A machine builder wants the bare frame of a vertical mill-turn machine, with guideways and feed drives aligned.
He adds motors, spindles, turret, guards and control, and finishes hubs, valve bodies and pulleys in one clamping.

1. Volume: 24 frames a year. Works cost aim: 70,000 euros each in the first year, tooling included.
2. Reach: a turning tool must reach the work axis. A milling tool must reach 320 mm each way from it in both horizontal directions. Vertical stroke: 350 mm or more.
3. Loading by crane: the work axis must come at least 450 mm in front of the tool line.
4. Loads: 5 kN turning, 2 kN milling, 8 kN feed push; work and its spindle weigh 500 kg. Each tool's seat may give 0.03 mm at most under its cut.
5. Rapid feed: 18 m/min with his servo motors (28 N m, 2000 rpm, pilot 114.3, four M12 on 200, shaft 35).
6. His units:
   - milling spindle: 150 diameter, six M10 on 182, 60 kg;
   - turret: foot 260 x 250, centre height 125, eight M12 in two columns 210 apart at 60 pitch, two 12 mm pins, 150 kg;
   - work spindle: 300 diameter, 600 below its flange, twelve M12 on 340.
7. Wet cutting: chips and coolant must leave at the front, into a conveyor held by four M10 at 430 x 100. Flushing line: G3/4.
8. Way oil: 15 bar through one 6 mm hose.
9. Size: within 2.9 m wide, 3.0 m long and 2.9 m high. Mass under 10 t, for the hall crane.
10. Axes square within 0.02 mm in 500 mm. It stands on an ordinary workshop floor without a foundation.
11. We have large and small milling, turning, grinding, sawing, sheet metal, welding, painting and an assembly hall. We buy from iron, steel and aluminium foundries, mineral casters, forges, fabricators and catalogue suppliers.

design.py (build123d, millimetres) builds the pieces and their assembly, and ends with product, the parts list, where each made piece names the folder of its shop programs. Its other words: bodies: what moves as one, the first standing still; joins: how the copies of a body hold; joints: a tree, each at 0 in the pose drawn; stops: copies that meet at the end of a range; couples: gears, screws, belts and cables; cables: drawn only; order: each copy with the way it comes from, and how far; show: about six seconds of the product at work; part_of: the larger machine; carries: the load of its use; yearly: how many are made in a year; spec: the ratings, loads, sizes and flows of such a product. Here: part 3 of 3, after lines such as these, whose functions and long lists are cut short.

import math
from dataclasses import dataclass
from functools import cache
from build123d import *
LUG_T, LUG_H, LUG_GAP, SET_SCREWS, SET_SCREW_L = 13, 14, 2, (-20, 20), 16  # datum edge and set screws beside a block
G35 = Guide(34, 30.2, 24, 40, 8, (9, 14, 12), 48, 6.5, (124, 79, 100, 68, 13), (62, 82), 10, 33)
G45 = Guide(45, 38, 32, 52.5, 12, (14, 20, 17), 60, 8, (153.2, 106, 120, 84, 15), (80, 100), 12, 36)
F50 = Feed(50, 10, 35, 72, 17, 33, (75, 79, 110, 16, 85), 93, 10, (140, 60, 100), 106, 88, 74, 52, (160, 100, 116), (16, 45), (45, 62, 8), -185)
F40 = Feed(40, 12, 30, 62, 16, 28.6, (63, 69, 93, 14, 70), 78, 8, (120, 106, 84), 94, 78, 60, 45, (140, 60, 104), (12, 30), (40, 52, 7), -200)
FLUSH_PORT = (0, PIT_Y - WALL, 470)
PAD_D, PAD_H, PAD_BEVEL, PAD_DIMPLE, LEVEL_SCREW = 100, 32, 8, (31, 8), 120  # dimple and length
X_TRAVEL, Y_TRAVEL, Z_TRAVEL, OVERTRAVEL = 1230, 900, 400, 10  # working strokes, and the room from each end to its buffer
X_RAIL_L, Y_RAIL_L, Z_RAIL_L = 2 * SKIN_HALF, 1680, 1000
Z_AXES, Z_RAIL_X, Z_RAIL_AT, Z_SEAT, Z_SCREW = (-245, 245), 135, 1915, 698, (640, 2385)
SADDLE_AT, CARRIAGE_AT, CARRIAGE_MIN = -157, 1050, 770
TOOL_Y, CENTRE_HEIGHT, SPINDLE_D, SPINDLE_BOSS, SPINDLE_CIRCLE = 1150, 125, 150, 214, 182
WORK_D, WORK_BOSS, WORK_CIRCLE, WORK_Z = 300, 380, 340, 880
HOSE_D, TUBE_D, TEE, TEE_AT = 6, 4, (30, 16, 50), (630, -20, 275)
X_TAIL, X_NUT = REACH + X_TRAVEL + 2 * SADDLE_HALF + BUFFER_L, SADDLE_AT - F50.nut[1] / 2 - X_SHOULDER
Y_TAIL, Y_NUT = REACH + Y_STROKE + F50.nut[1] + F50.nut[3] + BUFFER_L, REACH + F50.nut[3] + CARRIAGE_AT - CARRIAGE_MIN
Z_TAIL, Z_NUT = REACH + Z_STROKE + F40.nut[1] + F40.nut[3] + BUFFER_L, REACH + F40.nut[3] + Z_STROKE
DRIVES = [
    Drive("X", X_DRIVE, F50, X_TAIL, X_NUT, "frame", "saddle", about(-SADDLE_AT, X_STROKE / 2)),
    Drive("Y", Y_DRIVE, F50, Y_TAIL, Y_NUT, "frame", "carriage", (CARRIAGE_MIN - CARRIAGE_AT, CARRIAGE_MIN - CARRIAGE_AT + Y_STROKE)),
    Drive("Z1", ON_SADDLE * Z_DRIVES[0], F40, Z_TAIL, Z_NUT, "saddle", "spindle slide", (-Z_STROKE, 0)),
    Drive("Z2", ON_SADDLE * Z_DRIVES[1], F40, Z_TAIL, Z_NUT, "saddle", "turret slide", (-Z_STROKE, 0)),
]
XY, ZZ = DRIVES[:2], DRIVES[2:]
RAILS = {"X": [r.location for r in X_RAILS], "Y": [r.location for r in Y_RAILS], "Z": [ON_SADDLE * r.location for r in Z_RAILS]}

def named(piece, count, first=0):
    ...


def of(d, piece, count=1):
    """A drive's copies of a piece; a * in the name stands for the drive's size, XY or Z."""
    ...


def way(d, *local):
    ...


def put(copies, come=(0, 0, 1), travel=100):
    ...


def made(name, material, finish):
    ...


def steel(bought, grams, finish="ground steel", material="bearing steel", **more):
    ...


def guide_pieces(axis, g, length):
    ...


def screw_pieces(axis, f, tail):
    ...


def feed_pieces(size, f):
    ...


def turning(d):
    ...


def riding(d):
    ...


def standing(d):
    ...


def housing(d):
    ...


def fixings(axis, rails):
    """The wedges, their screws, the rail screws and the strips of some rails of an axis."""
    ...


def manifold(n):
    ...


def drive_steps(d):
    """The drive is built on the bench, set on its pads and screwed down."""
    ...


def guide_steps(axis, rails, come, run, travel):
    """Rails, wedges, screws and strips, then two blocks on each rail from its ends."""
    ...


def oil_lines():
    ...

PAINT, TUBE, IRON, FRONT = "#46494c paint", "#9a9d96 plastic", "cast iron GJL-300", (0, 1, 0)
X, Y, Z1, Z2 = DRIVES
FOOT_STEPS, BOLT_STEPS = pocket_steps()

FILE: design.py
SCREWS = {
    "Bridge": "M24x80", "X rail": "M8x35", "Y rail": "M12x45", "Z rail": "M8x35", "X block": "M10x45", "Y block": "M12x50", "Z block": "M10x45",
    "Bracket": "M16x55", "Plate": "M12x45", "Housing": "M12x50", "Cover": "M6x25", "Buffer": "M6x16", "Manifold": "M6x40", "Wedge": "M6x16", "Stop": "M10x35",
}


def turns(d, travel):
    """Degrees of a right-hand screw for a travel of its nut."""
    return -travel * 360 / d.feed.lead


product = {
    "name": "Cast frame of a vertical gantry mill-turn machine",
    "yearly": 24,
    "part_of": "mill-turn machine",
    "pieces": {
        **{k: v for name in ("Bed", "Bridge", "Saddle", "Spindle slide", "Turret slide", "Carriage", "Motor bracket", "Z motor housing") for k, v in made(name, IRON, PAINT).items()},
        **{k: v for name in ("Levelling pad", "Rail wedge", "Stop plate") for k, v in made(name, "steel C45", "blackened steel").items()},
        **made("Bracket lid", "steel DC01", PAINT),
        **guide_pieces("X", G35, X_RAIL_L), **guide_pieces("Y", G45, Y_RAIL_L), **guide_pieces("Z", G35, Z_RAIL_L),
        **screw_pieces("X", F50, X_TAIL), **screw_pieces("Y", F50, Y_TAIL), **screw_pieces("Z", F40, Z_TAIL),
        **feed_pieces("XY", F50), **feed_pieces("Z", F40),
        **{f"{name} screw": {"bought": f"ISO4762 {size}"} for name, size in SCREWS.items()},
        "Nut screw XY": {"bought": "ISO4762 M10x35"},
        "Nut screw Z": {"bought": "ISO4762 M8x30"},
        "Levelling screw": {"bought": f"ISO4017 M30x{LEVEL_SCREW}"},
        "Levelling nut": {"bought": "ISO4032 M30"},
        "Tail screw XY": {"bought": "ISO4762 M16x70"},
        "Tail screw Z": {"bought": "ISO4762 M12x50"},
        "Lid screw": {"bought": "ISO7380 M8x16"},
        "Block set screw": {"bought": f"ISO4026 M6x{SET_SCREW_L}"},
        "Bridge dowel": steel("pull dowel pin 16 m6 x 70, thread M8, hardened, ISO 8735", 105),
        **{f"{name} dowel": steel("pull dowel pin 10 m6 x 50, thread M6, hardened, ISO 8735", 28) for name in ("Bracket", "Plate", "Housing")},
        "Oil manifold": steel("way oil metering manifold, one inlet, seven outlets, spare ones plugged, 20 bar", 220, "aluminium", "aluminium"),
        "Oil junction": steel("way oil junction block, unmetered, four ports, 20 bar", 200, "aluminium", "aluminium"),
        "Oil tee": steel(f"way oil junction, three ports for hose {HOSE_D}, 20 bar", 110, "nickel", "brass"),
    },
    "bodies": {
        "frame": ["Bed-1", "Bridge-1"],
        "saddle": ["Saddle-1", *named("X block", 6), *named("X block screw", 24), *named("Z rail", 4), *[c for copies in fixings("Z", range(4)) for c in copies],
                   *named("Stop plate", 2), *named("Stop screw", 8), *riding(X), *standing(Z1), *standing(Z2), *manifold(1), "Oil junction-1", *named("Manifold screw", 2, 8)],
        "carriage": ["Carriage-1", *named("Y block", 4), *named("Y block screw", 16), *named("Block set screw", 4), *riding(Y), *manifold(2)],
        "spindle slide": ["Spindle slide-1", *named("Z block", 4), *named("Z block screw", 16), *named("Block set screw", 4, 4), *riding(Z1), *manifold(3)],
        "turret slide": ["Turret slide-1", *named("Z block", 4, 4), *named("Z block screw", 16, 16), *named("Block set screw", 4, 8), *riding(Z2), *manifold(4)],
        **{f"{d.axis} screw": turning(d) for d in DRIVES},
    },
    "joins": [
        # Tail bearings sit on k5 and the seals' rubber cases are oversize; both are drawn at nominal size
        *[[screw, pad, "rests"] for screw, pad in zip(named("Levelling screw", 8), named("Levelling pad", 8))],
        *[[dowel, "Bed-1", "press"] for dowel in named("Bridge dowel", 2)],
        *[[dowel, base, "press"] for d, base in zip(DRIVES, ("Bridge-1", "Bed-1", "Saddle-1", "Saddle-1")) for dowel in of(d, "Bracket dowel" if d in XY else "Plate dowel", 2)],
        *[[dowel, *of(d, "Nut housing *"), "press"] for d in DRIVES for dowel in of(d, "Housing dowel", 2)],
        *[[seal, holder, "press"] for d in DRIVES for seal, holder in zip(of(d, "Shaft seal *", 2), of(d, "Bearing cover *") + housing(d))],
        *[[f"{axis} rail strip-{k + 1}", f"{axis} rail-{k + 1}", "snap"] for axis, rails in RAILS.items() for k in range(len(rails))],
        *[[*of(d, piece), *of(d, "ball screw"), how] for d in DRIVES for piece, how in (("Coupling *", "clamp"), ("Circlip *", "snap"), ("Tail inner ring *", "press"))],
    ],
    "joints": [
        # The screws don't lock themselves: the builder's servos, with brakes on Z, hold the axes. Without them the Z slides rest on their lower buffers
        *[{"name": d.axis, "type": "slide", "on": d.base, "moves": d.slide, "at": list((d.frame * Pos(0, 0, d.nut)).position), "axis": way(d, 0, 0, 1), "range": list(d.travel)} for d in DRIVES],
        *[{"name": f"{d.axis} screw", "type": "hinge", "on": d.base, "moves": f"{d.axis} screw", "at": list(d.frame.position), "axis": way(d, 0, 0, 1), "range": sorted(turns(d, t) for t in d.travel)} for d in DRIVES],
    ],
    "couples": [{"follows": d.axis, "drive": f"{d.axis} screw", "ratio": -d.feed.lead / 360, "between": of(d, "ball nut") + of(d, "ball screw")} for d in DRIVES],
    "stops": [{"joint": d.axis, "at": end, "between": [plate if d is X else of(d, "ball nut")[0], buffer]}
              for d in DRIVES for end, buffer, plate in zip(d.travel, of(d, "Buffer *", 2), named("Stop plate", 2))],
    "order": [
        # The bed hangs on the crane until its feet are in, and so do the saddle and the slides until they are screwed on
        {"put": named("Levelling pad", 8)},
        put(["Bed-1"]),
        *FOOT_STEPS,
        *guide_steps("Y", (0, 1), (0, 0, 1), FRONT, 1100),
        *drive_steps(Y),
        put(["Carriage-1"], travel=250),
        put(named("Block set screw", 4), (-1, 0, 0), 20),
        put(["Oil manifold-2"]),
        put(named("Y block screw", 16) + of(Y, "Housing screw", 4) + named("Manifold screw", 2, 2), travel=170),
        put(of(Y, "Housing dowel", 2), travel=170),
        put(["Bridge-1"], travel=250),
        *BOLT_STEPS,
        put(named("Bridge dowel", 2)),
        *guide_steps("X", (0,), (0, 0, 1), (1, 0, 0), 1400),
        *guide_steps("X", (1, 2), FRONT, (1, 0, 0), 1400),
        *drive_steps(X),
        put(["Saddle-1"], FRONT, 600),
        put(["Oil manifold-1", "Oil junction-1"], travel=550),
        put(named("X block screw", 8) + named("Manifold screw", 2) + named("Manifold screw", 2, 8), travel=550),
        put(named("X block screw", 16, 8) + of(X, "Housing screw", 4), FRONT, 200),
        put(of(X, "Housing dowel", 2), FRONT),
        *[step for k, s in enumerate((-1, 1)) for step in ({"put": [f"Stop plate-{k + 1}"], "path": [[60 * s, 0, 0], [0, 200, 0]]}, put(named("Stop screw", 4, 4 * k), (s, 0, 0), 60))],
        *guide_steps("Z", (0, 1, 2, 3), FRONT, (0, 0, 1), 200),
        *drive_steps(Z1),
        *drive_steps(Z2),
        put(["Spindle slide-1", "Turret slide-1"], FRONT),
        *[put(named("Block set screw", 4, first), (s, 0, 0), 20) for first, s in ((4, -1), (8, 1))],
        put(named("Z block screw", 32) + of(Z1, "Housing screw", 4) + of(Z2, "Housing screw", 4), FRONT, 300),
        put(of(Z1, "Housing dowel", 2) + of(Z2, "Housing dowel", 2), FRONT, 300),
        put(named("Oil manifold", 2, 2), travel=650),
        put(named("Manifold screw", 4, 4), travel=650),
        put(["Oil tee-1"], (0, -1, 0)),
    ],
    # The tee hangs on its hoses, and the coils pay out as X and Y run, until the builder lays them in carriers; the tubes' clips are left off
    "cables": oil_lines(),
    "show": [
        {"move": {"Z1 screw": turns(Z1, -Z_TRAVEL), "Z2 screw": turns(Z2, -Z_TRAVEL), "Y screw": turns(Y, 600)}, "seconds": 1.5},
        {"move": {"X screw": turns(X, -SADDLE_AT - Z_AXES[0]), "Y screw": turns(Y, TOOL_Y - CARRIAGE_AT)}, "seconds": 1.5},
        {"move": {"Z1 screw": turns(Z1, -OVERTRAVEL)}, "seconds": 1},
        {"move": {"Z1 screw": turns(Z1, -Z_TRAVEL), "X screw": turns(X, -SADDLE_AT - Z_AXES[1])}, "seconds": 1.5},
        {"move": {"Z2 screw": turns(Z2, -OVERTRAVEL)}, "seconds": 1},
    ],
    "carries": [{"on": ["Carriage-1"], "newtons": 5000}, {"on": ["Spindle slide-1"], "newtons": 600}, {"on": ["Turret slide-1"], "newtons": 1500}],
    "spec": {
        "size": [2570, 2660, 2585],
        "grams": 8300000,
        "mates": [[copy, "servo 180 input"] for copy in named("Motor bracket", 2) + named("Z motor housing", 2)] + [["Carriage-1", f"PCD {WORK_CIRCLE}"], ["Spindle slide-1", f"PCD {SPINDLE_CIRCLE}"], ["Bed-1", "G3/4 port", list(FLUSH_PORT), [0, -1, 0]]],
        # The motors are the builder's, 28 N m each
        "work": [{"drive": f"{d.axis} screw", "by": "motor", "out": d.axis, "travel": d.travel[1] - d.travel[0] - 2 * OVERTRAVEL, "newtons": 8000, "rated": 28000} for d in DRIVES],
        "loads": [{"on": "Turret slide-1", "newtons": 5000, "way": [1, 0, 0]}, {"on": "Spindle slide-1", "newtons": 2000, "way": [0, 1, 0]}],
    },
}
